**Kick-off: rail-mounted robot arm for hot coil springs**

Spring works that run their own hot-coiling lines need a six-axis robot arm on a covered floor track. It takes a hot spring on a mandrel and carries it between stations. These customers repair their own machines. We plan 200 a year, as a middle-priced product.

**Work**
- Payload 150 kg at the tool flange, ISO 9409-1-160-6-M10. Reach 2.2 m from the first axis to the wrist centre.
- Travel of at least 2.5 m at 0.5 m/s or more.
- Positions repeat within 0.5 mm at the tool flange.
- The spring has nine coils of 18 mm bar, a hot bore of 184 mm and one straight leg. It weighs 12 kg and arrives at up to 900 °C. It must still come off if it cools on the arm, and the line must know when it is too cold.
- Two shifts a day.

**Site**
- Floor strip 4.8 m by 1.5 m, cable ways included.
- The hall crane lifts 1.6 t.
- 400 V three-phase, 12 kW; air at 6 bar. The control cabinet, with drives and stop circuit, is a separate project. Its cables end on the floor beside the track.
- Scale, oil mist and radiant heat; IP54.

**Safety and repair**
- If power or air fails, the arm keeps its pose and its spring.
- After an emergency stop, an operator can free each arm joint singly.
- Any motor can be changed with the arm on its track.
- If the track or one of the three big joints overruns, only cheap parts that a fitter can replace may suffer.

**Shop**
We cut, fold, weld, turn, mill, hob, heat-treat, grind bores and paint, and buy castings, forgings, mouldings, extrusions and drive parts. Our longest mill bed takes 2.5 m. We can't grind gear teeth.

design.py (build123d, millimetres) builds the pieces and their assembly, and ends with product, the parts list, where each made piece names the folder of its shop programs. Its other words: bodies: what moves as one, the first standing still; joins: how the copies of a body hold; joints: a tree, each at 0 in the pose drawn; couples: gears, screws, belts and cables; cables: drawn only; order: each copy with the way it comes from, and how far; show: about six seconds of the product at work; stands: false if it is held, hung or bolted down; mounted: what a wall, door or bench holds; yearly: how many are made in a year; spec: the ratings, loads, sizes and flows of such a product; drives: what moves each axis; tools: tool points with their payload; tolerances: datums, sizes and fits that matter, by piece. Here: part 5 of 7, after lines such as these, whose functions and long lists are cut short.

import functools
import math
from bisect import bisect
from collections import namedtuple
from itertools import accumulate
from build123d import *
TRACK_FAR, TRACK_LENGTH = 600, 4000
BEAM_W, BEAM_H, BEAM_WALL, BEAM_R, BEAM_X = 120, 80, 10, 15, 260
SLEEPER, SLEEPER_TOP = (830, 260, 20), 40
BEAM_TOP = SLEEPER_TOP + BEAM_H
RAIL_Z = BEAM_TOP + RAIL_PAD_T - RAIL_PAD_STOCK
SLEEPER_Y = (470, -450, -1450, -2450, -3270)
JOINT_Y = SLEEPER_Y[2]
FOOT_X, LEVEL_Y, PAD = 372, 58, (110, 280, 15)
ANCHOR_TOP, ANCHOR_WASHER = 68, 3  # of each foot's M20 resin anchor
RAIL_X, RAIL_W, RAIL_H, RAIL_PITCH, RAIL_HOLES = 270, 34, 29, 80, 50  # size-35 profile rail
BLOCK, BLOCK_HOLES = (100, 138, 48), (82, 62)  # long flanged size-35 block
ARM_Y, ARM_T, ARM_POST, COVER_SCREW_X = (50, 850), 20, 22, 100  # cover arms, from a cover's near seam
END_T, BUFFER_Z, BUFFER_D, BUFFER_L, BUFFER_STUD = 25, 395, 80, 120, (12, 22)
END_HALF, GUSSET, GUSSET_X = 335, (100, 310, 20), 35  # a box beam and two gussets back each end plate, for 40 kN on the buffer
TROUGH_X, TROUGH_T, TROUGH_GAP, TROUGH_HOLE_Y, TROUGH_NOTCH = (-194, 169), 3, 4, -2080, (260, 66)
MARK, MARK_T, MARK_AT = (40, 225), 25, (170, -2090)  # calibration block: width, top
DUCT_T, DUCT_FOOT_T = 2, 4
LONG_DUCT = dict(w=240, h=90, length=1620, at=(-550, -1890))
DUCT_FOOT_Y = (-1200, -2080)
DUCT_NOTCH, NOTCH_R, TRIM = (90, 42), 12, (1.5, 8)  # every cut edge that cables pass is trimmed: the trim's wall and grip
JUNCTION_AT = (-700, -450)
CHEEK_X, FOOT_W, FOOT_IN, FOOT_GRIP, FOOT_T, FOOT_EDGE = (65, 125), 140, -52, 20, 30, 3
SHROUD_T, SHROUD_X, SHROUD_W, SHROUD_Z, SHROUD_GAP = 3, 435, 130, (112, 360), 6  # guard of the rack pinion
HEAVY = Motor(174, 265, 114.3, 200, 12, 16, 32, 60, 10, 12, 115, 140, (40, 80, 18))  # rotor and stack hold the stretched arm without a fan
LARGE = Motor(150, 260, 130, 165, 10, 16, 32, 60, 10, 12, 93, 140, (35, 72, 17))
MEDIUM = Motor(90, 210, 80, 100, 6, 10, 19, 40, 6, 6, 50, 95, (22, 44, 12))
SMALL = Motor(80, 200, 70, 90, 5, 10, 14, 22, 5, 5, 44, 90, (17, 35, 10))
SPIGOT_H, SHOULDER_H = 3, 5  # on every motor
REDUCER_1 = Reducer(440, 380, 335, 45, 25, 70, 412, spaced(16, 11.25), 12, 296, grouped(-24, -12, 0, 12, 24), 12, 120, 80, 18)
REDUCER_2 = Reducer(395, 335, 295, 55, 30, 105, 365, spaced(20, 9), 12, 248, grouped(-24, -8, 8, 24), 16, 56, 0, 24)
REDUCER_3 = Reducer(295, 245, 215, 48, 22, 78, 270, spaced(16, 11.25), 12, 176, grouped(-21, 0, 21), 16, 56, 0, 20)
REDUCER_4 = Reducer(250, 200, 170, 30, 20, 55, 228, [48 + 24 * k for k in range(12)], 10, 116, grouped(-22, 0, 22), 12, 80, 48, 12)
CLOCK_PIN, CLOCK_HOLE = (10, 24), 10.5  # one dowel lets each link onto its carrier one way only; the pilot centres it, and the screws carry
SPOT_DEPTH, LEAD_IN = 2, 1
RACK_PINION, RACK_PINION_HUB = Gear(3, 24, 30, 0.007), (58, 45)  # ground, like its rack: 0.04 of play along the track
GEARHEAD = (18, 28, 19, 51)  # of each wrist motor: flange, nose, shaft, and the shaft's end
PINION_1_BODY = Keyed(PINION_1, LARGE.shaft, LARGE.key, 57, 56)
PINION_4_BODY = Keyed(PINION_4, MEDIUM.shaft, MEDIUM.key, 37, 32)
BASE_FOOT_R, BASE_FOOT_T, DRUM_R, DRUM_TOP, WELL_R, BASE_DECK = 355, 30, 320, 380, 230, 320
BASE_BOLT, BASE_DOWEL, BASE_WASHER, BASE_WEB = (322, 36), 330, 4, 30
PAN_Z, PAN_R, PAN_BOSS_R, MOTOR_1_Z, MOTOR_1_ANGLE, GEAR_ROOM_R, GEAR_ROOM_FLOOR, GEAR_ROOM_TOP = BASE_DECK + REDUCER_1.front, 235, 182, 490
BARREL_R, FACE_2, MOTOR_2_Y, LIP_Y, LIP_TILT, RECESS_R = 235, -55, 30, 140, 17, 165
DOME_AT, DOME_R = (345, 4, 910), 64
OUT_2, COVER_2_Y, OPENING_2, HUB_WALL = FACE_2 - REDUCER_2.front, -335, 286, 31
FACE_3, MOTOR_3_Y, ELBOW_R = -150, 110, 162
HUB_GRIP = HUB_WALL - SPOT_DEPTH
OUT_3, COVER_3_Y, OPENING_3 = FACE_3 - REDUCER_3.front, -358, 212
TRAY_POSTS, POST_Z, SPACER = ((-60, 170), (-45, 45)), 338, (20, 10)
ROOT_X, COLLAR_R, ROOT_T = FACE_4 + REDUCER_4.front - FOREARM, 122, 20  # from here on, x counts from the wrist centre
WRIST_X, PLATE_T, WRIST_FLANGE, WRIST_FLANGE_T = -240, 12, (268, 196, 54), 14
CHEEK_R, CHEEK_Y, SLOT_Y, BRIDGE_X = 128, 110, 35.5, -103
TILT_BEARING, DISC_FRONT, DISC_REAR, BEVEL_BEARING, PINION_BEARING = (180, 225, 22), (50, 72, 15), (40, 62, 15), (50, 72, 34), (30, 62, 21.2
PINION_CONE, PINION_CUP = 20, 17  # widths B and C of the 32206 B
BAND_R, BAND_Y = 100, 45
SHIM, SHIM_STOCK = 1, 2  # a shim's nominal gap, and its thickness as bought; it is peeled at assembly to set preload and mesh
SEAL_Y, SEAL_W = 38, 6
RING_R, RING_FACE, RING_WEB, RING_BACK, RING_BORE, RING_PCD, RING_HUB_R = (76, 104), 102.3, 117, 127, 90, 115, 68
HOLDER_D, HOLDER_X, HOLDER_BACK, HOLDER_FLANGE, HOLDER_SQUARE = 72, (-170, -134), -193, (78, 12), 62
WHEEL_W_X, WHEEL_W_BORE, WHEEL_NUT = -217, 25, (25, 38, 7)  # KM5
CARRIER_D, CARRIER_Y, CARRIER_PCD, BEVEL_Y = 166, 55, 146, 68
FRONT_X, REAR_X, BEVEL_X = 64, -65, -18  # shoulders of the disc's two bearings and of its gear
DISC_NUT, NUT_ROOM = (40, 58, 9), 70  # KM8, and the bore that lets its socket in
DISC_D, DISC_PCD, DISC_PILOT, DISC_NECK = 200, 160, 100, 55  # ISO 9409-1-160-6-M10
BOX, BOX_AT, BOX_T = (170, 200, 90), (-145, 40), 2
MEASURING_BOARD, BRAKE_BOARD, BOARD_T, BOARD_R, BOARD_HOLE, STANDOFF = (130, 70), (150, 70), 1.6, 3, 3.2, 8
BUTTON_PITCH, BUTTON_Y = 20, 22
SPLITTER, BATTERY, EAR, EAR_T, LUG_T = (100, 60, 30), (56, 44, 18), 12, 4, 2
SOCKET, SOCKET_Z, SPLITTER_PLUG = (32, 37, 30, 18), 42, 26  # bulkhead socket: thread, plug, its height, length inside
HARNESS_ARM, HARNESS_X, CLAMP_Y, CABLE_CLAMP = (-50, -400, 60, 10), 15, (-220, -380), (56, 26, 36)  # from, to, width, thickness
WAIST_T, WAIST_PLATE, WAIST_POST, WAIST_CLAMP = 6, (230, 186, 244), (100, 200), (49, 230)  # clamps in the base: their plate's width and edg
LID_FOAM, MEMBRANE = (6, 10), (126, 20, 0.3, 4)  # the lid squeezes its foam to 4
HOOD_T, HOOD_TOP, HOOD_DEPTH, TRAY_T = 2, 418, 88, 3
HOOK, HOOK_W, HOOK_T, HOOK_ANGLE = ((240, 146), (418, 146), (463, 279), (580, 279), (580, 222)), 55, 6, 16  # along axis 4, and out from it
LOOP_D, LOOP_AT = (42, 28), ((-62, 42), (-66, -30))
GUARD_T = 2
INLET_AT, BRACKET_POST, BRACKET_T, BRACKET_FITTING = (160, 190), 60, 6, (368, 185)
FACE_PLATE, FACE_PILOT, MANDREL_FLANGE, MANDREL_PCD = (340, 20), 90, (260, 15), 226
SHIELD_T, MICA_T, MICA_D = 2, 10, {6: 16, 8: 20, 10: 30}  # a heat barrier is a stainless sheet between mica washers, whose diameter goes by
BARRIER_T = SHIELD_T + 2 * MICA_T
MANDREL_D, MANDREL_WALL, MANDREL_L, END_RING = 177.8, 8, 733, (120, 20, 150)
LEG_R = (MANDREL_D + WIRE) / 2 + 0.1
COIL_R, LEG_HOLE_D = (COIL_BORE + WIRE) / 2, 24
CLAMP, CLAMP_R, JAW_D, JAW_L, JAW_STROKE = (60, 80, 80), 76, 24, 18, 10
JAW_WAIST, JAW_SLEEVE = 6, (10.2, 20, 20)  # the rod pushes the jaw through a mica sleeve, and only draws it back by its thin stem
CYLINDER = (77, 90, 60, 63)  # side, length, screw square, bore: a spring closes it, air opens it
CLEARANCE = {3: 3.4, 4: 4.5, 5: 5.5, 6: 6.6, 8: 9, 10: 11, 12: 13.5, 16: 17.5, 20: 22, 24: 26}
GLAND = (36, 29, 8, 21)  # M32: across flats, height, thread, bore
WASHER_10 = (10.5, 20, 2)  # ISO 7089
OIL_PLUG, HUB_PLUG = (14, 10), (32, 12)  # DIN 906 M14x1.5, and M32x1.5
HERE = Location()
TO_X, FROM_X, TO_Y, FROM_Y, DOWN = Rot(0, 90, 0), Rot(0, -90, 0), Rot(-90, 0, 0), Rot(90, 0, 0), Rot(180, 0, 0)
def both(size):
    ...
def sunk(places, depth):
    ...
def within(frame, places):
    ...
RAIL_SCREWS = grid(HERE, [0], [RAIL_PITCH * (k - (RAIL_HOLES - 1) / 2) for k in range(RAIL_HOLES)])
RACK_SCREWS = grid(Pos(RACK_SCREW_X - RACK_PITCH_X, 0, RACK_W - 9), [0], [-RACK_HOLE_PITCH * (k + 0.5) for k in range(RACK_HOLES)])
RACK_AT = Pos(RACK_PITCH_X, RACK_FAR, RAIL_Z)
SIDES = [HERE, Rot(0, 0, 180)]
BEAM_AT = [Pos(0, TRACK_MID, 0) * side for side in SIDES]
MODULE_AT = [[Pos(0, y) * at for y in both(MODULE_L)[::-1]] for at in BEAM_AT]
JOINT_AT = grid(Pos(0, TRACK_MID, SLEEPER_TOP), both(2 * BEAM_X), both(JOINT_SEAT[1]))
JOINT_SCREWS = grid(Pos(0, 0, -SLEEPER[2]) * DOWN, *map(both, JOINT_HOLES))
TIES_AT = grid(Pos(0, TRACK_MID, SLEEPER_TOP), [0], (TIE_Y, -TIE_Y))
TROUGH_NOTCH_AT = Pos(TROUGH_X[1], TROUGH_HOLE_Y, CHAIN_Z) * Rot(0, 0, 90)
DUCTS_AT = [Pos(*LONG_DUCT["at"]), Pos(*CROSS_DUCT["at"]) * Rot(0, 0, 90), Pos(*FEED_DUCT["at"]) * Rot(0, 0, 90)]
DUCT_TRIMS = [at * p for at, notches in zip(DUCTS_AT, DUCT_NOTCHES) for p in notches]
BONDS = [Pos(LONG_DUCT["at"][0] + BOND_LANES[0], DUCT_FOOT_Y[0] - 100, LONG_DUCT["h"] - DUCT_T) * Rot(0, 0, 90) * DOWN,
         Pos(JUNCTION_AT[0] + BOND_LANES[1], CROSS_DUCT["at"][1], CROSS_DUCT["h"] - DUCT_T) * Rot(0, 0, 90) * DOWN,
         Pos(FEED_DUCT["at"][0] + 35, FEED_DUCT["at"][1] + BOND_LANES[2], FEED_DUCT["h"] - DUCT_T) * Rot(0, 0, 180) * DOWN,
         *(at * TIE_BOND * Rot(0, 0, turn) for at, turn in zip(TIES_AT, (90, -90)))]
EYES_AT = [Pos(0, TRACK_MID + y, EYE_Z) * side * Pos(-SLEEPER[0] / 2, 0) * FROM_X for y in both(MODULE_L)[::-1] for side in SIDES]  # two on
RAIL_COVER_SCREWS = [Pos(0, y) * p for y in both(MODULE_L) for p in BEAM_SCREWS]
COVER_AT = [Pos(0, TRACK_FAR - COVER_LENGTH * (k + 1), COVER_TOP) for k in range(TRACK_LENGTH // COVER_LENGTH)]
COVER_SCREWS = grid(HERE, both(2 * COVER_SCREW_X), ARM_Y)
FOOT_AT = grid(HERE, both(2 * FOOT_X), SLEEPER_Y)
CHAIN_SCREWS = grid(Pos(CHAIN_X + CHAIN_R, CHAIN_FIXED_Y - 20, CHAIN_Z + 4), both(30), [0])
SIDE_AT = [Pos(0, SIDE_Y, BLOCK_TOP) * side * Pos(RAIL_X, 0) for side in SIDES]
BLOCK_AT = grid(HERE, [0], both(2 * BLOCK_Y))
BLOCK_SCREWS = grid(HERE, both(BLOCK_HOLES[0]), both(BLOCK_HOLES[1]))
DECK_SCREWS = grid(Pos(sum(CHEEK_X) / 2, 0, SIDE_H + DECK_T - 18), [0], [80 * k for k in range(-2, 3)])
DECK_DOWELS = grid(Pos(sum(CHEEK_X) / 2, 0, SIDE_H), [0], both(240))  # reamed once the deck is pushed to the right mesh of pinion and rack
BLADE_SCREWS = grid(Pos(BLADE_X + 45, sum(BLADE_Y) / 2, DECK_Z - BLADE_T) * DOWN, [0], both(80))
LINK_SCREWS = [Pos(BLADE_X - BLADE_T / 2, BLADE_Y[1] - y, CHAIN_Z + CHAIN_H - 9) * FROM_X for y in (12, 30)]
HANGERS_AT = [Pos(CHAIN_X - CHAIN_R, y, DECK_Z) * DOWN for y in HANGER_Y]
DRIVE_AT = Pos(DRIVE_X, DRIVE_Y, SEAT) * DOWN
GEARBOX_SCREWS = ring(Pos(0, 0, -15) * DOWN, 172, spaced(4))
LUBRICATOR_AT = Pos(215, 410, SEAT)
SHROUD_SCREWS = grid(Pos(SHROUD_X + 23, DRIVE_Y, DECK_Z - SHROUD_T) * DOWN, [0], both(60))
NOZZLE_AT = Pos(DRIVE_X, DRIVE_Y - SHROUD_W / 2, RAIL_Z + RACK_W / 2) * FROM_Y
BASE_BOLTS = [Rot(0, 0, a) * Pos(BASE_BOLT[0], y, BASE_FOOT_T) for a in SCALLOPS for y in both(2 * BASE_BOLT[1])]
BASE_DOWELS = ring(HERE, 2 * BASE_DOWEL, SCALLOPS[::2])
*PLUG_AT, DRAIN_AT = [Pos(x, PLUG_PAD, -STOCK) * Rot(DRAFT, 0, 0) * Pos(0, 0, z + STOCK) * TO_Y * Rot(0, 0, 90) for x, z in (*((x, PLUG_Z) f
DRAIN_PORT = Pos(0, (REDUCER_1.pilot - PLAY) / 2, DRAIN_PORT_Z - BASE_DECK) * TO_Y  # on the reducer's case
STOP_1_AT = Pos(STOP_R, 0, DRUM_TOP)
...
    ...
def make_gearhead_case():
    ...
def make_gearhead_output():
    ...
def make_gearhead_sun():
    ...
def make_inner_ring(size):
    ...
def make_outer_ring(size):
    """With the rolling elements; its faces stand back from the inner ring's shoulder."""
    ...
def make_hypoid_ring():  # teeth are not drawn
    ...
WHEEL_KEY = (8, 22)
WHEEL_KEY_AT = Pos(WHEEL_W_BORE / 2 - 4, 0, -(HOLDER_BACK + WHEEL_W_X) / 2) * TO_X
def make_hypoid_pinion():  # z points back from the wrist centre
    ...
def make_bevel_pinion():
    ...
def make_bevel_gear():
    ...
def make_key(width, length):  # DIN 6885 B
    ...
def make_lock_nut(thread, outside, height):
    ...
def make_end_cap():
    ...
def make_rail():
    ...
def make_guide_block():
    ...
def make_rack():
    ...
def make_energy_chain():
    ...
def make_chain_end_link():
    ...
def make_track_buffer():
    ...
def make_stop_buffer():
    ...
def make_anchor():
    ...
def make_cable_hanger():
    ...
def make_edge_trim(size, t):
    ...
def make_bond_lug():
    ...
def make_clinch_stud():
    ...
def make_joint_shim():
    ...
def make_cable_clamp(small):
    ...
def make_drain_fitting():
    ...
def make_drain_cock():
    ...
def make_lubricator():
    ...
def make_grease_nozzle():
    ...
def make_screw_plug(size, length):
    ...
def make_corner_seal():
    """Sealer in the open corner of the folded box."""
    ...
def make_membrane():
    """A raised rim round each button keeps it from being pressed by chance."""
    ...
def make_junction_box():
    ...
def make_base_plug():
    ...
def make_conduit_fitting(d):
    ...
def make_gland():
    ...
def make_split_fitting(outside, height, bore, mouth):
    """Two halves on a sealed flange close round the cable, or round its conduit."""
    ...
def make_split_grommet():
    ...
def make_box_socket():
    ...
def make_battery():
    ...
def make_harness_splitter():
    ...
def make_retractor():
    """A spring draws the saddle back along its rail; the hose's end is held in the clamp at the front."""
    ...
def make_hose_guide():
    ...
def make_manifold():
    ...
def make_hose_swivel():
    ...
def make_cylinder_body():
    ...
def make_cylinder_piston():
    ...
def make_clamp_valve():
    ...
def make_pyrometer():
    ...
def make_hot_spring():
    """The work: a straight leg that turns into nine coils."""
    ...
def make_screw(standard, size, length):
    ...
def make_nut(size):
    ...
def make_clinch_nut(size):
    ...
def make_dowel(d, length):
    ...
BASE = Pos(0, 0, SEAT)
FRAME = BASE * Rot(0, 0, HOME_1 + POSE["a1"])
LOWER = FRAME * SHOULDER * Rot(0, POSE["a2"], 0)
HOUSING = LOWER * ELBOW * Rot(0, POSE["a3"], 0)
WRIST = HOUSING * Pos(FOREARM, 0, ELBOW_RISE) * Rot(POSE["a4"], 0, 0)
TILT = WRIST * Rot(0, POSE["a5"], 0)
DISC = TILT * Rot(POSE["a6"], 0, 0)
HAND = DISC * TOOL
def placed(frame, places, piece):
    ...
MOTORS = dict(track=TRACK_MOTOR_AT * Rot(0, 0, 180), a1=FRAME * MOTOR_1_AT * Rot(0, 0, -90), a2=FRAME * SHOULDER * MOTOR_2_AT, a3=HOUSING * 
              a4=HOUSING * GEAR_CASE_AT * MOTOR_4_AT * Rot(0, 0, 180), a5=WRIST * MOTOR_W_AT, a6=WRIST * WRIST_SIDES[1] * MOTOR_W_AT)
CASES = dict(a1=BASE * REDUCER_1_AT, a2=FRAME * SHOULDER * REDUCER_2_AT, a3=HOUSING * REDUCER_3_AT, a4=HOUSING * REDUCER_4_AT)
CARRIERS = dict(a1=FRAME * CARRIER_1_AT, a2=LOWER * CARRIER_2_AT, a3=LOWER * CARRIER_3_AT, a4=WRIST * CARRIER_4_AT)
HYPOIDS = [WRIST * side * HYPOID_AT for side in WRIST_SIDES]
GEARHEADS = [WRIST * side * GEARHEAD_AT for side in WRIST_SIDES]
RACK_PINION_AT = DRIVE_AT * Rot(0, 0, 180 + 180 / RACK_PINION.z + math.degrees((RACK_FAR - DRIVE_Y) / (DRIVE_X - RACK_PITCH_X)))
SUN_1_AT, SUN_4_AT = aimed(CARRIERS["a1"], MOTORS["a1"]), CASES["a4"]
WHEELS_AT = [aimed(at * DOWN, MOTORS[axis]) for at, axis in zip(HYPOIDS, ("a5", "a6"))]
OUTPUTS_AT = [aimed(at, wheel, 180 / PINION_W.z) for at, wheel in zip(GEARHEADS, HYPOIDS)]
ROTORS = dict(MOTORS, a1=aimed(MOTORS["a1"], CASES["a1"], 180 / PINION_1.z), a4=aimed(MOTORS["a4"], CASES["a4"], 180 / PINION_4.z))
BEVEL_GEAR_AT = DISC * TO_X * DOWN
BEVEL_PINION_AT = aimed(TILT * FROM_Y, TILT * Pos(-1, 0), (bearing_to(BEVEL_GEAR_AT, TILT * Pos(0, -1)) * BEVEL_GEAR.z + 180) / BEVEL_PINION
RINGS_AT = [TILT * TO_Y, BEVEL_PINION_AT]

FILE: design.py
MOTOR_AXES = {HEAVY: ("a2",), LARGE: ("track", "a1", "a3"), MEDIUM: ("a4",), SMALL: ("a5", "a6")}
LARGE_ENDS = [RACK_PINION_AT * Pos(0, 0, PINION_SHOULDER + RACK_PINION_HUB[1]), ROTORS["a1"] * Pos(0, 0, SHOULDER_H + PINION_1_BODY.length), BEVEL_PINION_AT * Pos(0, 0, HUB_TOP)]
SMALL_ENDS = [ROTORS["a4"] * Pos(0, 0, SHOULDER_H + PINION_4_BODY.length), *sunk(OUTPUTS_AT, -GEARHEAD[3] - 1)]
STOPS = [BASE * STOP_1_AT, *within(FRAME, STOP_2_AT), LOWER * STOP_3_AT]
SPLITTER_FRAME = HOUSING * SERVICE_COVER_AT * SPLITTER_AT
TRUNK_ENTRIES = [LOWER * COVER_2_AT * SHOULDER_GLANDS[0] * Pos(0, 0, HUB_COVER_T), LOWER * COVER_3_AT * Pos(*LOOP_AT[1], HUB_COVER_T), HOUSING * INLET_FRAME]
EARTHS = [FRAME * BOX_FRAME * BOX_EARTH, HOUSING * SERVICE_COVER_AT * SERVICE_EARTH]
OIL_PLUGS = [*within(FRAME, OIL_1_AT + OIL_2_AT), *within(HOUSING, OIL_3_AT + within(GEAR_CASE_AT, OIL_4_AT)), *within(WRIST, OIL_W_AT + [side * TO_Y * COVER_PLUG for side in WRIST_SIDES])]
BOX_CORNERS = [Pos(x * BOX[0] / 2, y * BOX[1] / 2) * Rot(0, 0, 90 * k) for k, (x, y) in enumerate(((1, 1), (-1, 1), (-1, -1), (1, -1)))]
BUFFERS_AT = [at * Pos(0, TRACK_LENGTH / 2, 0) * FROM_Y for at in BEAM_AT]
END_BEAMS_AT = [at * Pos(0, TRACK_LENGTH / 2 + END_T, 0) * Rot(0, 0, 90) for at in BEAM_AT]  # x outward from the end plate
BOARD_POSTS = board_holes(MEASURING_BOARD, MEASURING_AT) + board_holes(BRAKE_BOARD, BRAKE_AT * Pos(0, 0, BOARD_T) * DOWN)  # tops of the standoffs

# name: standard, size, length, places. Socket cap screws are class 12.9, button and hexagon heads 10.9.
SCREWS = {
    "Levelling screw": ("ISO4017", 24, 70, [at * Pos(0, y, PAD[2] + 70) for at in FOOT_AT for y in both(2 * LEVEL_Y)]),
    "Joint screw": ("ISO4762", 10, 35, [at * p for at in JOINT_AT for p in sunk(JOINT_SCREWS, -WASHER_10[2])]),
    "Track earth screw": ("ISO4762", 6, 12, sunk(BONDS[3:], -LUG_T)),
    "Rail screw": ("ISO4762", 8, 30, [at * Pos(RAIL_X, 0, RAIL_Z + RAIL_H - 12) * p for at in BEAM_AT for p in RAIL_SCREWS]),
    "Rack screw": ("ISO4762", 8, 35, within(RACK_AT, RACK_SCREWS)),
    "Chain screw": ("ISO7380", 6, 12, CHAIN_SCREWS),
    "Rail cover screw": ("ISO7380", 6, 12, [at * p for at in BEAM_AT for p in RAIL_COVER_SCREWS]),
    "Middle cover screw": ("ISO7380", 6, 12, [at * p for at in COVER_AT for p in COVER_SCREWS]),
    "Block screw": ("ISO4762", 10, 35, [side * at * p * Pos(0, 0, FOOT_GRIP) for side in SIDE_AT for at in BLOCK_AT for p in BLOCK_SCREWS]),
    "Deck screw": ("ISO4762", 16, 60, [side * p for side in SIDE_AT for p in DECK_SCREWS]),
    "Blade screw, thread lock": ("ISO4762", 8, 20, BLADE_SCREWS),
    "End link screw": ("ISO7380", 5, 16, LINK_SCREWS),
    "Pinion guard screw": ("ISO7380", 6, 12, SHROUD_SCREWS),
    "Heavy motor screw": ("ISO4762", 12, 30, motor_screws(HEAVY, MOTORS["a2"])),
    "Gearbox screw": ("ISO4762", 10, 35, within(DRIVE_AT, GEARBOX_SCREWS)),
    "Large motor screw": ("ISO4762", 10, 30, [p for axis in MOTOR_AXES[LARGE] for p in motor_screws(LARGE, MOTORS[axis])]),
    "Large end screw, thread lock": ("ISO4762", 12, 30, sunk(LARGE_ENDS, -5)),
    "Input gear 2 screw, thread lock": ("ISO4762", 12, 35, [MOTORS["a2"] * Pos(0, 0, HEAVY.end + INPUT_GRIP["a2"])]),
    "Input gear 3 screw, thread lock": ("ISO4762", 12, 200, [MOTORS["a3"] * Pos(0, 0, LARGE.end + INPUT_GRIP["a3"])]),
    "Base bolt": ("ISO4017", 24, 70, within(BASE, sunk(BASE_BOLTS, -BASE_WASHER))),
    "Case 1 screw": ("ISO4762", 12, 50, within(BASE, CASE_1_SCREWS)),
    "Carrier 1 screw": ("ISO4762", 12, 140, within(FRAME, OUT_1_SCREWS)),
    "Centre gear 1 screw, thread lock": ("ISO4762", 8, 45, within(SUN_1_AT * REDUCER_1_AT.inverse(), WHEEL_1_SCREWS)),
    "Earth screw": ("ISO7380", 4, 6, sunk(EARTHS, -LUG_T)),
    "Box foot screw": ("ISO7380", 6, 12, within(FRAME * BOX_FRAME, BOX_FOOT_SCREWS)),
    "Lid screw": ("ISO7380", 4, 8, within(FRAME * BOX_FRAME, LID_SCREWS)),
    "Board screw": ("ISO7045", 3, 6, within(FRAME * BOX_FRAME, sunk(BOARD_POSTS, -BOARD_T))),
    "Ear screw": ("ISO7380", 4, 8, sunk(within(FRAME * BOX_FRAME, BOX_EARS) + within(SPLITTER_FRAME, SPLITTER_SCREWS), -EAR_T)),
    "Harness arm screw": ("ISO4762", 8, 30, within(FRAME, sunk(HARNESS_SCREWS, -WAIST_T))),
    "Cable clamp screw, thread lock": ("ISO4762", 6, 45, sunk(within(FRAME, CABLE_CLAMPS) + within(BASE, WAIST_CLAMPS), -CABLE_CLAMP[2])),
    "Clamp stack screw, thread lock": ("ISO4762", 6, 80, within(FRAME, sunk(TWIST_CLAMPS[1:], -CABLE_CLAMP[2]))),
    "Case 2 screw": ("ISO4762", 12, 50, case_screws(REDUCER_2, CASES["a2"])),
    "Carrier 2 screw": ("ISO4762", 16, 55, out_screws(REDUCER_2, CARRIERS["a2"], HUB_GRIP)),
    "Case 3 screw": ("ISO4762", 12, 45, case_screws(REDUCER_3, CASES["a3"])),
    "Carrier 3 screw": ("ISO4762", 16, 55, out_screws(REDUCER_3, CARRIERS["a3"], HUB_GRIP)),
    "Hub cover screw": ("ISO7380", 6, 12, hub_cover_screws(OPENING_2, LOWER * COVER_2_AT) + hub_cover_screws(OPENING_3, LOWER * COVER_3_AT)),
    "Split fitting screw, thread lock": ("ISO7380", 5, 12, [at * p for at in TRUNK_ENTRIES for p in SPLIT_SCREWS]),
    "Guard screw": ("ISO7380", 6, 12, within(MOTORS["a3"], sunk(GUARD_SCREWS, -GUARD_T))),
    "Service cover screw": ("ISO7380", 6, 12, within(HOUSING * SERVICE_COVER_AT, sunk(SERVICE_SCREWS, -HUB_COVER_T))),
    "Motor 4 screw": ("ISO4762", 6, 20, motor_screws(MEDIUM, MOTORS["a4"])),
    "Small end screw, thread lock": ("ISO4762", 6, 16, sunk(SMALL_ENDS, -3)),
    "Centre gear 4 screw, thread lock": ("ISO4762", 6, 30, within(SUN_4_AT, WHEEL_4_SCREWS)),
    "Case 4 screw": ("ISO4762", 10, 120, case_screws(REDUCER_4, CASES["a4"])),
    "Carrier 4 screw": ("ISO4762", 12, 35, out_screws(REDUCER_4, CARRIERS["a4"], ROOT_T - SPOT_DEPTH)),
    "Tray screw": ("ISO4762", 8, 25, within(HOUSING, sunk(POST_AT, -SPACER[1] - TRAY_T))),
    "Bracket screw": ("ISO4762", 8, 80, within(HOUSING * GEAR_CASE_AT, sunk(BRACKET_POSTS, -BRACKET_POST - BRACKET_T)) + within(BASE, sunk(WAIST_POSTS, -BRACKET_POST - WAIST_T))),
    "Retractor screw": ("ISO7380", 6, 16, within(HOUSING, RETRACTOR_SCREWS)),
    "Hose guide screw, thread lock": ("ISO7380", 6, 12, within(HOUSING, TRUMPET_SCREWS)),
    "Hood screw, thread lock": ("ISO7380", 6, 12, within(HOUSING, HOOD_SCREWS)),
    "Manifold screw": ("ISO4762", 6, 70, within(HOUSING, MANIFOLD_SCREWS)),
    "Hatch screw": ("ISO7380", 6, 12, [WRIST * at * p for at in HATCH_COVERS_AT for p in sunk(HATCH_SCREWS, -HUB_COVER_T)]),
    "Hose carrier screw": ("ISO4762", 8, 30, within(HOUSING * GEAR_CASE_AT, sunk(HOOK_POSTS, -SPACER[1] - HOOK_T))),
    "Wrist screw": ("ISO4762", 10, 40, within(WRIST, WRIST_SCREWS)),
    "Wrist motor screw, thread lock": ("ISO4762", 5, 40, [p for axis in MOTOR_AXES[SMALL] for p in motor_screws(SMALL, MOTORS[axis])]),
    "Holder screw, thread lock": ("ISO4762", 8, 25, [at * p for at in HYPOIDS for p in HOLDER_SCREWS]),
    "Ring gear screw, thread lock": ("ISO4762", 10, 25, [at * p for at in RINGS_AT for p in RING_SCREWS]),
    "Bevel carrier screw, thread lock": ("ISO4762", 8, 16, within(TILT * FROM_Y, CARRIER_SCREWS)),
    "Wrist cover screw": ("ISO4762", 6, 20, [WRIST * side * TO_Y * p for side in WRIST_SIDES for p in WRIST_COVER_SCREWS]),
    "Adapter screw": ("ISO4762", 10, 40, within(HAND, sunk(DISC_SCREWS, -WASHER_10[2]))),
    "Face plate screw": ("ISO4762", 12, 45, within(HAND, FACE_SCREWS)),
    "Mandrel screw": ("ISO4762", 10, 55, within(HAND, MANDREL_SCREWS)),
    "Clamp block screw": ("ISO4762", 8, 100, within(HAND, CLAMP_SCREWS)),
    "Cylinder screw": ("ISO4762", 8, 130, within(HAND, CYLINDER_SCREWS)),
    "Hose arm screw, thread lock": ("ISO4762", 8, 25, within(HAND, HOSE_ARM_SCREWS)),
    "Valve screw": ("ISO4762", 6, 20, within(HAND, VALVE_SCREWS)),
    "Pyrometer screw": ("ISO4762", 6, 45, within(HAND, PYROMETER_SCREWS)),
}
# name: diameter, length, places of the pins' middles
DOWELS = {
    "Deck dowel": (12, 40, [side * p for side in SIDE_AT for p in DECK_DOWELS]),
    "Base dowel": (20, 50, within(BASE, BASE_DOWELS)),
    "Carrier dowel": (*CLOCK_PIN, [p for r, at in zip((REDUCER_1, REDUCER_2, REDUCER_3, REDUCER_4), CARRIERS.values()) for p in clock_pin(r, at)]),
    "Gear case dowel": (8, 28, within(HOUSING * GEAR_CASE_AT, GEAR_CASE_DOWELS)),
    "Wrist dowel": (8, 35, within(WRIST, sunk(WRIST_DOWELS, PLATE_T / 2))),
    "Tool dowel": (10, 24, within(HAND, DISC_DOWEL)),
}
CLINCH_6 = [p * DOWN for p in [*sunk(CHAIN_SCREWS, 4 + TROUGH_T),
                               *within(HOUSING, sunk(HOOD_SCREWS, HOOD_T + TRAY_T) + sunk(RETRACTOR_SCREWS, 6 + TRAY_T) + sunk(MANIFOLD_SCREWS, 60 + HOOD_T)), NOZZLE_AT * Pos(0, 0, -SHROUD_T)]]
CLINCH_4 = [FRAME * BOX_FRAME * p * DOWN for p in sunk(LID_SCREWS, 2 * BOX_T) + sunk([*BOX_EARS, BOX_EARTH], BOX_T)]


def screws(name):
    return placed(HERE, SCREWS[name][3], make_screw(*SCREWS[name][:3]))


def dowels(name):
    d, length, places = DOWELS[name]
    return placed(HERE, sunk(places, length / 2), make_dowel(d, length))


def in_motors(m, piece, frames=MOTORS):
    return placed(HERE, [frames[axis] for axis in MOTOR_AXES[m]], piece)


def motor_bearings(m):
    return placed(HERE, [MOTORS[axis] * Pos(0, 0, z) for axis in MOTOR_AXES[m] for z in (-4 - m.bearing[2], motor_bays(m)[2])], make_motor_bearing(m))


def main_bearings(axis, r):
    return placed(CASES[axis], [Pos(0, 0, z) for z in (4 - r.back, reducer_zone(r)[1])], make_main_bearing(r))


def mica_washers(size, places, grip, layers=(BARRIER_T, MICA_T)):
    """On screws that hold a piece of thickness grip: first those under the barrier's sheet, then those over it."""
    return placed(HAND, [p for depth in layers for p in sunk(places, grip + depth)], make_ring(CLEARANCE[size], MICA_D[size], 0, MICA_T))


TILT_SEATS = [WRIST * side * TO_Y * Pos(0, 0, BAND_Y) for side in WRIST_SIDES]
PINION_SEATS_AT = [at * Pos(0, 0, z) * turn for at in HYPOIDS for z, turn in zip(CUP_GAP, (DOWN, HERE))]  # back to back
FRONT_SEAT, REAR_SEAT, BEVEL_SEAT = TILT * TO_X * Pos(0, 0, FRONT_X), TILT * FROM_X * Pos(0, 0, -REAR_X), TILT * FROM_Y * Pos(0, 0, BEVEL_Y)

if __name__ == "__main__":
    assembly = Compound(children=[
        *placed(HERE, MODULE_AT[0] + MODULE_AT[1], make_beam()),  # Beam
        *placed(HERE, [Pos(0, y, SLEEPER_TOP) for y in SLEEPER_Y if y != JOINT_Y], make_sleeper()),  # Sleeper
        Pos(0, JOINT_Y, SLEEPER_TOP) * make_joint_sleeper(),  # Joint sleeper-1
        *placed(HERE, JOINT_AT, make_joint_shim()),  # Joint shim
        *placed(HERE, [at * p for at in JOINT_AT for p in JOINT_SCREWS], make_ring(*WASHER_10[:2], 0, WASHER_10[2])),  # Joint washer
        *placed(HERE, TIES_AT, make_cross_tie()),  # Cross tie
        *placed(HERE, BUFFERS_AT, make_end_plate()),  # End plate
        *placed(HERE, [at * Pos(BEAM_W / 2, 0, SLEEPER_TOP + BEAM_H / 2) for at in END_BEAMS_AT], make_end_beam()),  # End beam
        *placed(HERE, [at * Pos(0, y, BEAM_TOP) * FROM_Y for at in END_BEAMS_AT for y in both(2 * GUSSET_X)], make_end_gusset()),  # End gusset
        *placed(HERE, [Pos(0, at.position.Y + y) * FROM_Y for at in COVER_AT for y in ARM_Y], make_cover_arm()),  # Cover arm
        *placed(HERE, MODULE_AT[0], make_datum_pad()),  # Datum pad
        *placed(HERE, MODULE_AT[1], make_rail_pad()),  # Rail pad
        *placed(HERE, EYES_AT, make_lifting_eye()),  # Lifting eye
        make_trough(),  # Chain trough-1
        make_plain_trough(),  # Plain trough-1
        TROUGH_NOTCH_AT * make_edge_trim(TROUGH_NOTCH, TROUGH_T),  # Trough trim-1
        *placed(HERE, FOOT_AT, make_floor_pad()),  # Floor pad
        *placed(HERE, [at * Pos(0, y, SLEEPER_TOP) for at in FOOT_AT for y in both(2 * LEVEL_Y)], make_nut(24)),  # Levelling nut
        *placed(HERE, FOOT_AT, make_anchor()),  # Anchor
        *placed(HERE, sunk(FOOT_AT, -SLEEPER_TOP), make_ring(21, 37, 0, ANCHOR_WASHER)),  # Anchor washer
        *placed(HERE, sunk(FOOT_AT, -SLEEPER_TOP - ANCHOR_WASHER), make_nut(20)),  # Anchor nut
        *placed(HERE, [at * Pos(RAIL_X, 0, RAIL_Z) for at in BEAM_AT], make_rail()),  # Rail
        RACK_AT * make_rack(),  # Rack-1
        *placed(HERE, [at * Pos(0, BUFFER_Z) for at in BUFFERS_AT], make_track_buffer()),  # Track buffer
        make_energy_chain(),  # Energy chain-1
        *placed(HERE, BEAM_AT, make_rail_cover()),  # Rail cover
        *placed(HERE, COVER_AT, make_middle_cover()),  # Middle cover
        Pos(0, MARK_AT[1]) * make_calibration_block(),  # Calibration block-1
        DUCTS_AT[0] * make_long_duct(),  # Long duct-1
        DUCTS_AT[1] * make_cross_duct(),  # Cross duct-1
        DUCTS_AT[2] * make_feed_duct(),  # Feed duct-1
        *placed(HERE, DUCT_TRIMS, make_edge_trim(DUCT_NOTCH, DUCT_T)),  # Duct trim
        *placed(HERE, sunk(BONDS[:3], DUCT_T), make_clinch_stud()),  # Earth stud
        *placed(HERE, BONDS, make_bond_lug()),  # Track earth lug
        *placed(HERE, sunk(BONDS[:3], -LUG_T), make_nut(6)),  # Earth nut

        *placed(HERE, [Pos(LONG_DUCT["at"][0], y) * side * Pos(LONG_DUCT["w"] / 2, 0) for y in DUCT_FOOT_Y for side in SIDES], make_duct_foot()),  # Duct foot
        Pos(*JUNCTION_AT) * make_junction_box(),  # Junction box-1
        *placed(HERE, [side * at * Pos(0, 0, -BLOCK[2]) for side in SIDE_AT for at in BLOCK_AT], make_guide_block()),  # Guide block
        *placed(HERE, SIDE_AT, make_side_frame()),  # Side frame
        make_deck(),  # Carriage deck-1
        make_chain_blade(),  # Chain blade-1
        make_chain_end_link(),  # Chain end link-1
        *placed(HERE, HANGERS_AT, make_cable_hanger()),  # Cable hanger
        LUBRICATOR_AT * make_lubricator(),  # Lubricator-1
        make_pinion_guard(),  # Pinion guard-1
        NOZZLE_AT * make_grease_nozzle(),  # Grease nozzle-1
        *placed(HERE, OIL_PLUGS, make_screw_plug(*OIL_PLUG)),  # Oil plug
        DRIVE_AT * make_gearbox_case(),  # Track gearbox case-1
        RACK_PINION_AT * make_gearbox_output(),  # Track gearbox output-1
        DRIVE_AT * Rot(0, 0, 180) * make_gearbox_sun(),  # Track gearbox sun-1
        RACK_PINION_AT * Pos(0, 0, PINION_SHOULDER) * make_rack_pinion(),  # Rack pinion-1
        BASE * make_base(),  # Base-1
        *placed(BASE, BASE_BOLTS, make_ring(25, 44, 0, BASE_WASHER)),  # Base washer
        *placed(BASE, PLUG_AT[:3], make_base_plug()),  # Base plug
        BASE * PLUG_AT[3] * make_base_plug(),  # Process plug-1
        BASE * DRAIN_AT * make_drain_cock(),  # Drain cock-1
        CASES["a1"] * DRAIN_PORT * make_drain_fitting(),  # Drain fitting-1
        *placed(HERE, STOPS, make_stop_pin()),  # Stop pin
        *placed(HERE, STOPS, make_stop_buffer()),  # Stop buffer
        FRAME * make_frame(),  # Frame-1
        FRAME * Pos(*DOME_AT) * make_breather_dome(),  # Breather dome-1
        FRAME * Pos(0, 0, MOTOR_1_Z) * make_cable_tube_1(),  # Cable tube 1-1
        ROTORS["a1"] * Pos(0, 0, SHOULDER_H) * make_pinion_1(),  # Pinion 1-1
        SUN_1_AT * Pos(0, 0, SLEEVE_1_TOP - BASE_DECK) * make_centre_gear_1(),  # Centre gear 1-1
        FRAME * BOX_FRAME * make_board_box(),  # Board box-1
        FRAME * BOX_FRAME * make_box_lid(),  # Box lid-1
        FRAME * BOX_FRAME * Pos(0, 0, BOX[2] - LID_FOAM[0]) * make_lid_gasket(),  # Lid gasket-1
        FRAME * BOX_FRAME * Pos(0, BRAKE_AT.position.Y + BUTTON_Y, BOX[2] + BOX_T) * make_membrane(),  # Button membrane-1
        *placed(FRAME * BOX_FRAME, BOX_CORNERS, make_corner_seal()),  # Corner seal
        *placed(HERE, EARTHS, make_ring(4.3, 9, 0, LUG_T)),  # Earth lug
        FRAME * BOX_FRAME * MEASURING_AT * make_measuring_board(),  # Measuring board-1
        FRAME * BOX_FRAME * BRAKE_AT * make_brake_board(),  # Brake board-1
        *placed(FRAME * BOX_FRAME, sunk(BOARD_POSTS, STANDOFF + BOX_T), make_ring(3, 4.2, 0, STANDOFF + BOX_T)),  # Standoff
        FRAME * BOX_FRAME * BATTERY_AT * make_battery(),  # Battery-1
        *placed(FRAME * BOX_FRAME, BOX_SOCKETS, make_box_socket()),  # Box socket
        *placed(FRAME * BOX_FRAME, sunk(BOX_SOCKETS, BOX_T), make_ring(SOCKET[0], SOCKET[1] + 1, -5, 0)),  # Socket ring
        FRAME * make_harness_arm(),  # Harness arm-1
        FRAME * make_harness_post(),  # Harness post-1
        BASE * make_harness_plate(),  # Harness plate-1
        *placed(HERE, [*within(FRAME, CABLE_CLAMPS), BASE * WAIST_CLAMPS[0], FRAME * TWIST_CLAMPS[0]], make_cable_clamp(14)),  # Cable clamp
        *placed(HERE, [BASE * WAIST_CLAMPS[1], FRAME * TWIST_CLAMPS[1]], make_cable_clamp(10)),  # Signal cable clamp
        SPLITTER_FRAME * make_harness_splitter(),  # Harness splitter-1
        LOWER * make_lower_arm(),  # Lower arm-1
        LOWER * HUB_PLUG_AT * make_screw_plug(*HUB_PLUG),  # Hub plug-1
        LOWER * COVER_2_SEAT * make_shoulder_gasket(),  # Shoulder gasket-1
        LOWER * COVER_3_SEAT * make_elbow_gasket(),  # Elbow gasket-1
        LOWER * COVER_2_AT * make_shoulder_cover(),  # Shoulder cover-1
        LOWER * COVER_3_AT * make_elbow_cover(),  # Elbow cover-1
        LOWER * COVER_2_AT * SHOULDER_GLANDS[1] * Pos(0, 0, HUB_COVER_T) * make_gland(),  # Cable gland-1
        TRUNK_ENTRIES[0] * make_split_fitting(*GLAND[:2], GLAND[3], GLAND[3]),  # Split cable gland-1
        FRAME * MOTOR_2_CABLE * Pos(0, 0, -19) * make_split_grommet(),  # Split grommet-1
        *placed(HERE, [LOWER * COVER_3_AT * Pos(*LOOP_AT[0], HUB_COVER_T), HOUSING * BRACKET_END], make_conduit_fitting(LOOP_D[0])),  # Large conduit fitting
        *placed(HERE, TRUNK_ENTRIES[1:], make_split_fitting(LOOP_D[1] + 12, 32, 25, LOOP_D[1] + 1)),  # Small conduit fitting
        HOUSING * make_arm_housing(),  # Arm housing-1
        HOUSING * SERVICE_FRAME * make_service_gasket(),  # Service gasket-1
        HOUSING * SERVICE_COVER_AT * make_service_cover(),  # Service cover-1
        MOTORS["a3"] * make_motor_guard(),  # Motor guard-1
        HOUSING * GEAR_CASE_AT * make_gear_case(),  # Gear case-1
        HOUSING * GEAR_CASE_AT * DOWN * make_cable_tube_4(),  # Cable tube 4-1
        ROTORS["a4"] * Pos(0, 0, SHOULDER_H) * make_pinion_4(),  # Pinion 4-1
        SUN_4_AT * Pos(0, 0, SLEEVE_4_END) * DOWN * make_centre_gear_4(),  # Centre gear 4-1
        *placed(HOUSING, POST_AT + within(GEAR_CASE_AT, HOOK_POSTS), make_spacer()),  # Spacer
        *placed(HERE, within(HOUSING * GEAR_CASE_AT, BRACKET_POSTS) + within(BASE, WAIST_POSTS), make_bracket_post()),  # Bracket post
        HOUSING * make_retractor_tray(),  # Retractor tray-1
        HOUSING * make_retractor_hood(),  # Retractor hood-1
        HOUSING * make_retractor(),  # Hose retractor-1
        HOUSING * make_hose_guide(),  # Hose guide-1
        HOUSING * make_manifold(),  # Manifold-1
        HOUSING * make_hose_bracket(),  # Hose bracket-1
        WRIST * make_forearm(),  # Forearm-1
        *placed(WRIST, HATCH_FRAMES, make_hatch_gasket()),  # Hatch gasket
        *placed(WRIST, HATCH_COVERS_AT, make_hatch_cover()),  # Hatch cover
        HOUSING * GEAR_CASE_AT * HOOK_FRAME * make_hose_carrier(),  # Hose carrier-1
        WRIST * make_motor_plate(),  # Motor plate-1
        WRIST * make_wrist_fork(),  # Wrist fork-1
        *placed(WRIST, [side * TO_Y for side in WRIST_SIDES], make_wrist_cover()),  # Wrist cover
        *placed(HERE, HYPOIDS, make_pinion_holder()),  # Pinion holder
        *placed(HERE, sunk(HYPOIDS, SHIM - HOLDER_X[0]), make_shim(HOLDER_D + 0.5, holder_flange, HOLDER_SCREWS, 8)),  # Holder shim
        *placed(HERE, sunk(RINGS_AT, -RING_WEB), make_shim(RING_BORE + 0.5, 2 * RING_HUB_R, RING_SCREWS, 10)),  # Ring gear shim
        *placed(HERE, sunk(TILT_SEATS, -TILT_BEARING[2]), make_shim(212, TILT_BEARING[1] - 0.5)),  # Tilt shim
        REAR_SEAT * Pos(0, 0, -SHIM) * make_shim(DISC_REAR[0] + 0.1, 50),  # Disc shim-1
        *placed(HERE, sunk(TILT_SEATS, BAND_Y - CHEEK_Y), make_o_ring(TILT_BEARING[1])),  # Cover O-ring
        *placed(HERE, sunk(HYPOIDS, -CONE_GAP[0] - SHIM), make_cone_sleeve()),  # Cone sleeve
        *placed(HERE, sunk(HYPOIDS, -CONE_GAP[0]), make_shim(PINION_BEARING[0] + 0.1, 38)),  # Cone shim
        BEVEL_SEAT * Pos(0, 0, -SHIM) * make_shim(BEVEL_BEARING[0] + 0.1, 58),  # Bevel shim-1
        *placed(HERE, WHEELS_AT, make_hypoid_pinion()),  # Hypoid pinion
        *placed(HERE, RINGS_AT, make_hypoid_ring()),  # Hypoid ring gear
        *placed(HERE, sunk(WHEELS_AT, HOLDER_BACK), make_wrist_wheel()),  # Wrist wheel
        *placed(HERE, sunk(WHEELS_AT, WHEEL_W_X), make_lock_nut(*WHEEL_NUT)),  # Wheel nut, thread lock
        *placed(HERE, sunk(OUTPUTS_AT, -GEARHEAD[1] - 1), make_wrist_pinion()),  # Wrist pinion
        GEARHEADS[0] * make_gearhead_case(),  # Gearhead 5 case-1
        OUTPUTS_AT[0] * make_gearhead_output(),  # Gearhead 5 output-1
        GEARHEADS[0] * make_gearhead_sun(),  # Gearhead 5 sun-1
        GEARHEADS[1] * make_gearhead_case(),  # Gearhead 6 case-1
        OUTPUTS_AT[1] * make_gearhead_output(),  # Gearhead 6 output-1
        GEARHEADS[1] * make_gearhead_sun(),  # Gearhead 6 sun-1
        *placed(HERE, GEARHEADS, make_o_ring(SMALL.spigot + 2)),  # Gearhead O-ring
        TILT * TO_Y * make_tilt_housing(),  # Tilt housing-1
        TILT * FROM_Y * make_bevel_carrier(),  # Bevel carrier-1
        BEVEL_PINION_AT * make_bevel_pinion(),  # Bevel pinion-1
        BEVEL_PINION_AT * make_ring_hub(),  # Ring hub-1
        BEVEL_GEAR_AT * make_bevel_gear(),  # Bevel gear-1
        DISC * TO_X * make_turning_disc(),  # Turning disc-1
        *placed(HERE, [at * WHEEL_KEY_AT for at in WHEELS_AT], make_key(*WHEEL_KEY)),  # Wheel key
        REAR_SEAT * Pos(0, 0, DISC_REAR[2]) * make_lock_nut(*DISC_NUT),  # Lock nut, thread lock-1
        REAR_SEAT * Pos(0, 0, DISC_REAR[2] + DISC_NUT[2] + 0.5) * make_end_cap(),  # End cap-1
        *placed(HERE, TILT_SEATS, make_inner_ring(TILT_BEARING)),  # Tilt bearing inner ring
        *placed(HERE, TILT_SEATS, make_outer_ring(TILT_BEARING)),  # Tilt bearing outer ring
        *placed(HERE, TILT_SEATS, make_ring(2 * BAND_R, TILT_BEARING[1], SEAL_Y - BAND_Y, SEAL_Y + SEAL_W - BAND_Y)),  # Tilt seal
        *placed(HERE, sunk(PINION_SEATS_AT, PINION_CONE - PINION_BEARING[2]), make_inner_ring((*PINION_BEARING[:2], PINION_CONE))),  # Pinion bearing inner ring
        *placed(HERE, PINION_SEATS_AT, make_outer_ring((*PINION_BEARING[:2], PINION_CUP))),  # Pinion bearing outer ring
        BEVEL_SEAT * make_inner_ring(BEVEL_BEARING),  # Bevel bearing inner ring-1
        BEVEL_SEAT * make_outer_ring(BEVEL_BEARING),  # Bevel bearing outer ring-1
        FRONT_SEAT * make_inner_ring(DISC_FRONT),  # Front disc bearing inner ring-1
        FRONT_SEAT * make_outer_ring(DISC_FRONT),  # Front disc bearing outer ring-1
        REAR_SEAT * make_inner_ring(DISC_REAR),  # Rear disc bearing inner ring-1
        REAR_SEAT * make_outer_ring(DISC_REAR),  # Rear disc bearing outer ring-1
        FRONT_SEAT * make_ring(DISC_NECK, DISC_FRONT[1], DISC_FRONT[2] + 4, DISC_FRONT[2] + 12),  # Disc seal-1
        HAND * make_tool_adapter(),  # Tool adapter-1
        HAND * make_face_plate(),  # Face plate-1
        *placed(HAND, DISC_SCREWS, make_ring(*WASHER_10[:2], 0, WASHER_10[2])),  # Adapter washer
        HAND * make_heat_shield(),  # Heat shield-1
        *mica_washers(10, MANDREL_SCREWS, MANDREL_FLANGE[1]),  # Mandrel insulator
        *mica_washers(6, PYROMETER_SCREWS, 8),  # Pyrometer insulator
        *mica_washers(8, CLAMP_SCREWS, CLAMP[2], [MICA_T]),  # Block barrier
        *mica_washers(8, CYLINDER_SCREWS, CYLINDER[1]),  # Cylinder insulator
        HAND * CLAMP_AXIS * make_ring(*JAW_SLEEVE[:2], JAW_END, JAW_SEAT),  # Jaw insulator-1
        HAND * CLAMP_AXIS * Pos(0, 0, MICA_T) * make_cylinder_barrier(),  # Cylinder barrier-1
        HAND * make_mandrel_flange(),  # Mandrel flange-1
        HAND * Pos(0, 0, MANDREL_Z) * make_mandrel(),  # Mandrel-1
        HAND * Pos(0, 0, MANDREL_Z + MANDREL_L) * make_end_ring(),  # Mandrel end ring-1
        HAND * make_clamp_block(),  # Clamp block-1
        HAND * CLAMP_AXIS * make_clamp_jaw(),  # Clamp jaw-1
        HAND * CYLINDER_AT * make_cylinder_body(),  # Clamp cylinder body-1
        HAND * CYLINDER_AT * make_cylinder_piston(),  # Clamp cylinder piston-1
        HAND * make_clamp_valve(),  # Clamp valve-1
        HAND * make_pyrometer(),  # Pyrometer-1
        HAND * make_hose_arm(),  # Hose arm-1
        HAND * SWIVEL_AT * make_hose_swivel(),  # Hose swivel-1
        HAND * Pos(LEG_R - COIL_R, 0) * make_hot_spring(),  # Hot spring-1
        *in_motors(HEAVY, make_motor_housing(HEAVY)),  # Heavy motor housing
        *in_motors(HEAVY, make_motor_stator(HEAVY)),  # Heavy motor stator
        *in_motors(HEAVY, make_motor_brake(HEAVY)),  # Heavy motor brake
        *in_motors(HEAVY, make_motor_resolver(HEAVY)),  # Heavy motor resolver
        *in_motors(HEAVY, make_motor_rotor(HEAVY), ROTORS),  # Heavy motor rotor
        *motor_bearings(HEAVY),  # Heavy motor bearing
        *in_motors(HEAVY, make_o_ring(HEAVY.spigot + 2)),  # Heavy motor O-ring
        *in_motors(LARGE, make_motor_housing(LARGE)),  # Large motor housing
        *in_motors(LARGE, make_motor_stator(LARGE)),  # Large motor stator
        *in_motors(LARGE, make_motor_brake(LARGE)),  # Large motor brake
        *in_motors(LARGE, make_motor_resolver(LARGE)),  # Large motor resolver
        *in_motors(LARGE, make_motor_rotor(LARGE), ROTORS),  # Large motor rotor
        *motor_bearings(LARGE),  # Large motor bearing
        *in_motors(LARGE, make_o_ring(LARGE.spigot + 2)),  # Large motor O-ring
        *in_motors(MEDIUM, make_motor_housing(MEDIUM)),  # Medium motor housing
        *in_motors(MEDIUM, make_motor_stator(MEDIUM)),  # Medium motor stator
        *in_motors(MEDIUM, make_motor_brake(MEDIUM)),  # Medium motor brake
        *in_motors(MEDIUM, make_motor_resolver(MEDIUM)),  # Medium motor resolver
        *in_motors(MEDIUM, make_motor_rotor(MEDIUM), ROTORS),  # Medium motor rotor
        *motor_bearings(MEDIUM),  # Medium motor bearing
        *in_motors(MEDIUM, make_o_ring(MEDIUM.spigot + 2)),  # Medium motor O-ring
        *in_motors(SMALL, make_motor_housing(SMALL)),  # Small motor housing
        *in_motors(SMALL, make_motor_stator(SMALL)),  # Small motor stator
        *in_motors(SMALL, make_motor_brake(SMALL)),  # Small motor brake
        *in_motors(SMALL, make_motor_resolver(SMALL)),  # Small motor resolver
        *in_motors(SMALL, make_motor_rotor(SMALL), ROTORS),  # Small motor rotor
        *motor_bearings(SMALL),  # Small motor bearing
        *in_motors(SMALL, make_o_ring(SMALL.spigot + 2)),  # Small motor O-ring
        CASES["a1"] * make_reducer_case(REDUCER_1),  # Reducer 1 case-1
        CARRIERS["a1"] * make_reducer_carrier(REDUCER_1),  # Reducer 1 carrier-1
        CARRIERS["a1"] * make_cycloid_stage(REDUCER_1),  # Reducer 1 cycloid stage-1
        *main_bearings("a1", REDUCER_1),  # Reducer 1 main bearing
        CASES["a1"] * make_output_seal(REDUCER_1),  # Reducer 1 seal-1
        CASES["a1"] * make_ring(REDUCER_1.carrier - 2.2, REDUCER_1.carrier + 18, -REDUCER_1.back, 3.5 - REDUCER_1.back),  # Reducer 1 rear seal-1
        CARRIERS["a1"] * Pos(0, 0, -REDUCER_1.back) * make_tube_seal(REDUCER_1),  # Reducer 1 tube seal-1
        CARRIERS["a1"] * Pos(0, 0, REDUCER_1.front) * make_o_ring(CARRIER_1_RING),  # Reducer 1 O-ring-1
        CASES["a2"] * make_reducer_case(REDUCER_2),  # Reducer 2 case-1
        CARRIERS["a2"] * make_reducer_carrier(REDUCER_2),  # Reducer 2 carrier-1
        CARRIERS["a2"] * make_cycloid_stage(REDUCER_2),  # Reducer 2 cycloid stage-1
        *main_bearings("a2", REDUCER_2),  # Reducer 2 main bearing
        CASES["a2"] * make_output_seal(REDUCER_2),  # Reducer 2 seal-1
        CASES["a2"] * DOWN * make_o_ring(REDUCER_2.pilot + 2),  # Reducer 2 O-ring-1
        CASES["a3"] * make_reducer_case(REDUCER_3),  # Reducer 3 case-1
        CARRIERS["a3"] * make_reducer_carrier(REDUCER_3),  # Reducer 3 carrier-1
        CARRIERS["a3"] * make_cycloid_stage(REDUCER_3),  # Reducer 3 cycloid stage-1
        *main_bearings("a3", REDUCER_3),  # Reducer 3 main bearing
        CASES["a3"] * make_output_seal(REDUCER_3),  # Reducer 3 seal-1
        CASES["a3"] * DOWN * make_o_ring(REDUCER_3.pilot + 2),  # Reducer 3 O-ring-1
        CASES["a4"] * make_reducer_case(REDUCER_4),  # Reducer 4 case-1
        CARRIERS["a4"] * make_reducer_carrier(REDUCER_4),  # Reducer 4 carrier-1
        CARRIERS["a4"] * make_cycloid_stage(REDUCER_4),  # Reducer 4 cycloid stage-1
        *main_bearings("a4", REDUCER_4),  # Reducer 4 main bearing
        CASES["a4"] * make_output_seal(REDUCER_4),  # Reducer 4 seal-1
        CASES["a4"] * DOWN * make_o_ring(REDUCER_4.pilot + 2),  # Reducer 4 O-ring-1
        CARRIERS["a4"] * Pos(0, 0, REDUCER_4.front - TUBE_SEAL[REDUCER_4.tube]) * make_tube_seal(REDUCER_4),  # Reducer 4 tube seal-1

        CASES["a2"] * Rot(0, 0, 180) * make_input_gear(REDUCER_2, MOTOR_2_Y - FACE_2, INPUT_GRIP["a2"]),  # Reducer 2 input gear-1
        CASES["a3"] * Rot(0, 0, 180) * make_input_gear(REDUCER_3, MOTOR_3_Y - FACE_3, INPUT_GRIP["a3"]),  # Reducer 3 input gear-1
        SUN_1_AT * make_sun(REDUCER_1, TUBE_SEAL[REDUCER_1.tube] + 2 - REDUCER_1.back, SLEEVE_1_TOP - BASE_DECK, SUN_1_HOLES, 8),  # Reducer 1 sun-1
        SUN_4_AT * make_sun(REDUCER_4, SLEEVE_4_END, REDUCER_4.front - TUBE_SEAL[REDUCER_4.tube] - 2, SUN_4_HOLES, 6),  # Reducer 4 sun-1
        *placed(HERE, LARGE_ENDS, make_ring(13, 48, 0, 5)),  # Large end washer
        *placed(HERE, SMALL_ENDS, make_ring(6.4, 28, 0, 3)),  # Small end washer
        *placed(HERE, CLINCH_6, make_clinch_nut(6)),  # Clinch nut M6
        *placed(HERE, CLINCH_4, make_clinch_nut(4)),  # Clinch nut M4
        *dowels("Deck dowel"),  # Deck dowel
        *dowels("Base dowel"),  # Base dowel
        *dowels("Carrier dowel"),  # Carrier dowel
        *dowels("Gear case dowel"),  # Gear case dowel
        *dowels("Wrist dowel"),  # Wrist dowel
        *dowels("Tool dowel"),  # Tool dowel
        *screws("Levelling screw"),  # Levelling screw
        *screws("Joint screw"),  # Joint screw
        *screws("Track earth screw"),  # Track earth screw
        *screws("Rail screw"),  # Rail screw
        *screws("Rack screw"),  # Rack screw
        *screws("Chain screw"),  # Chain screw
        *screws("Rail cover screw"),  # Rail cover screw
        *screws("Middle cover screw"),  # Middle cover screw
        *screws("Block screw"),  # Block screw
        *screws("Deck screw"),  # Deck screw
        *screws("Blade screw, thread lock"),  # Blade screw, thread lock
        *screws("End link screw"),  # End link screw
        *screws("Pinion guard screw"),  # Pinion guard screw
        *screws("Heavy motor screw"),  # Heavy motor screw
        *screws("Gearbox screw"),  # Gearbox screw
        *screws("Large motor screw"),  # Large motor screw
        *screws("Large end screw, thread lock"),  # Large end screw, thread lock
        *screws("Input gear 2 screw, thread lock"),  # Input gear 2 screw, thread lock
        *screws("Input gear 3 screw, thread lock"),  # Input gear 3 screw, thread lock
        *screws("Base bolt"),  # Base bolt
        *screws("Case 1 screw"),  # Case 1 screw
        *screws("Carrier 1 screw"),  # Carrier 1 screw
        *screws("Centre gear 1 screw, thread lock"),  # Centre gear 1 screw, thread lock
        *screws("Earth screw"),  # Earth screw
        *screws("Box foot screw"),  # Box foot screw
        *screws("Lid screw"),  # Lid screw
        *screws("Board screw"),  # Board screw
        *screws("Ear screw"),  # Ear screw
        *screws("Harness arm screw"),  # Harness arm screw
        *screws("Cable clamp screw, thread lock"),  # Cable clamp screw, thread lock
        *screws("Clamp stack screw, thread lock"),  # Clamp stack screw, thread lock
        *screws("Case 2 screw"),  # Case 2 screw
        *screws("Carrier 2 screw"),  # Carrier 2 screw
        *screws("Case 3 screw"),  # Case 3 screw
        *screws("Carrier 3 screw"),  # Carrier 3 screw
        *screws("Hub cover screw"),  # Hub cover screw
        *screws("Split fitting screw, thread lock"),  # Split fitting screw, thread lock
        *screws("Guard screw"),  # Guard screw
        *screws("Service cover screw"),  # Service cover screw
        *screws("Motor 4 screw"),  # Motor 4 screw
        *screws("Small end screw, thread lock"),  # Small end screw, thread lock
        *screws("Centre gear 4 screw, thread lock"),  # Centre gear 4 screw, thread lock
        *screws("Case 4 screw"),  # Case 4 screw
        *screws("Carrier 4 screw"),  # Carrier 4 screw
        *screws("Tray screw"),  # Tray screw
        *screws("Bracket screw"),  # Bracket screw
        *screws("Retractor screw"),  # Retractor screw
        *screws("Hose guide screw, thread lock"),  # Hose guide screw, thread lock
        *screws("Hood screw, thread lock"),  # Hood screw, thread lock
        *screws("Manifold screw"),  # Manifold screw
        *screws("Hatch screw"),  # Hatch screw
        *screws("Hose carrier screw"),  # Hose carrier screw
        *screws("Wrist screw"),  # Wrist screw
        *screws("Wrist motor screw, thread lock"),  # Wrist motor screw, thread lock
        *screws("Holder screw, thread lock"),  # Holder screw, thread lock
        *screws("Ring gear screw, thread lock"),  # Ring gear screw, thread lock
        *screws("Bevel carrier screw, thread lock"),  # Bevel carrier screw, thread lock
        *screws("Wrist cover screw"),  # Wrist cover screw
        *screws("Adapter screw"),  # Adapter screw
        *screws("Face plate screw"),  # Face plate screw
        *screws("Mandrel screw"),  # Mandrel screw
        *screws("Clamp block screw"),  # Clamp block screw
        *screws("Cylinder screw"),  # Cylinder screw
        *screws("Hose arm screw, thread lock"),  # Hose arm screw, thread lock
        *screws("Valve screw"),  # Valve screw
        *screws("Pyrometer screw"),  # Pyrometer screw
    ])

# ---------------------------------------------------------------- product
RED, BLACK, DARK, MICA_GREY = "#d81e0c paint", "#2b2b2e paint", "#4a4a50 paint", "#4a4a50 plastic"
S235, S355, SHEET, DUCTILE, GEAR_STEEL = "mild steel S235", "structural steel S355", "steel DC01", "ductile iron", "case-hardening steel 16MnCr5"
GREY_IRON, SHAFT_STEEL, NBR, FOAM, STAINLESS = "cast iron", "alloy steel 42CrMo4", "rubber NBR", "foam", "stainless steel 304"
ALLOY, BAR, C45, SILVER = "aluminium 5052-H32", "aluminium 6061-T6", "steel C45", "#cfcfcc paint"
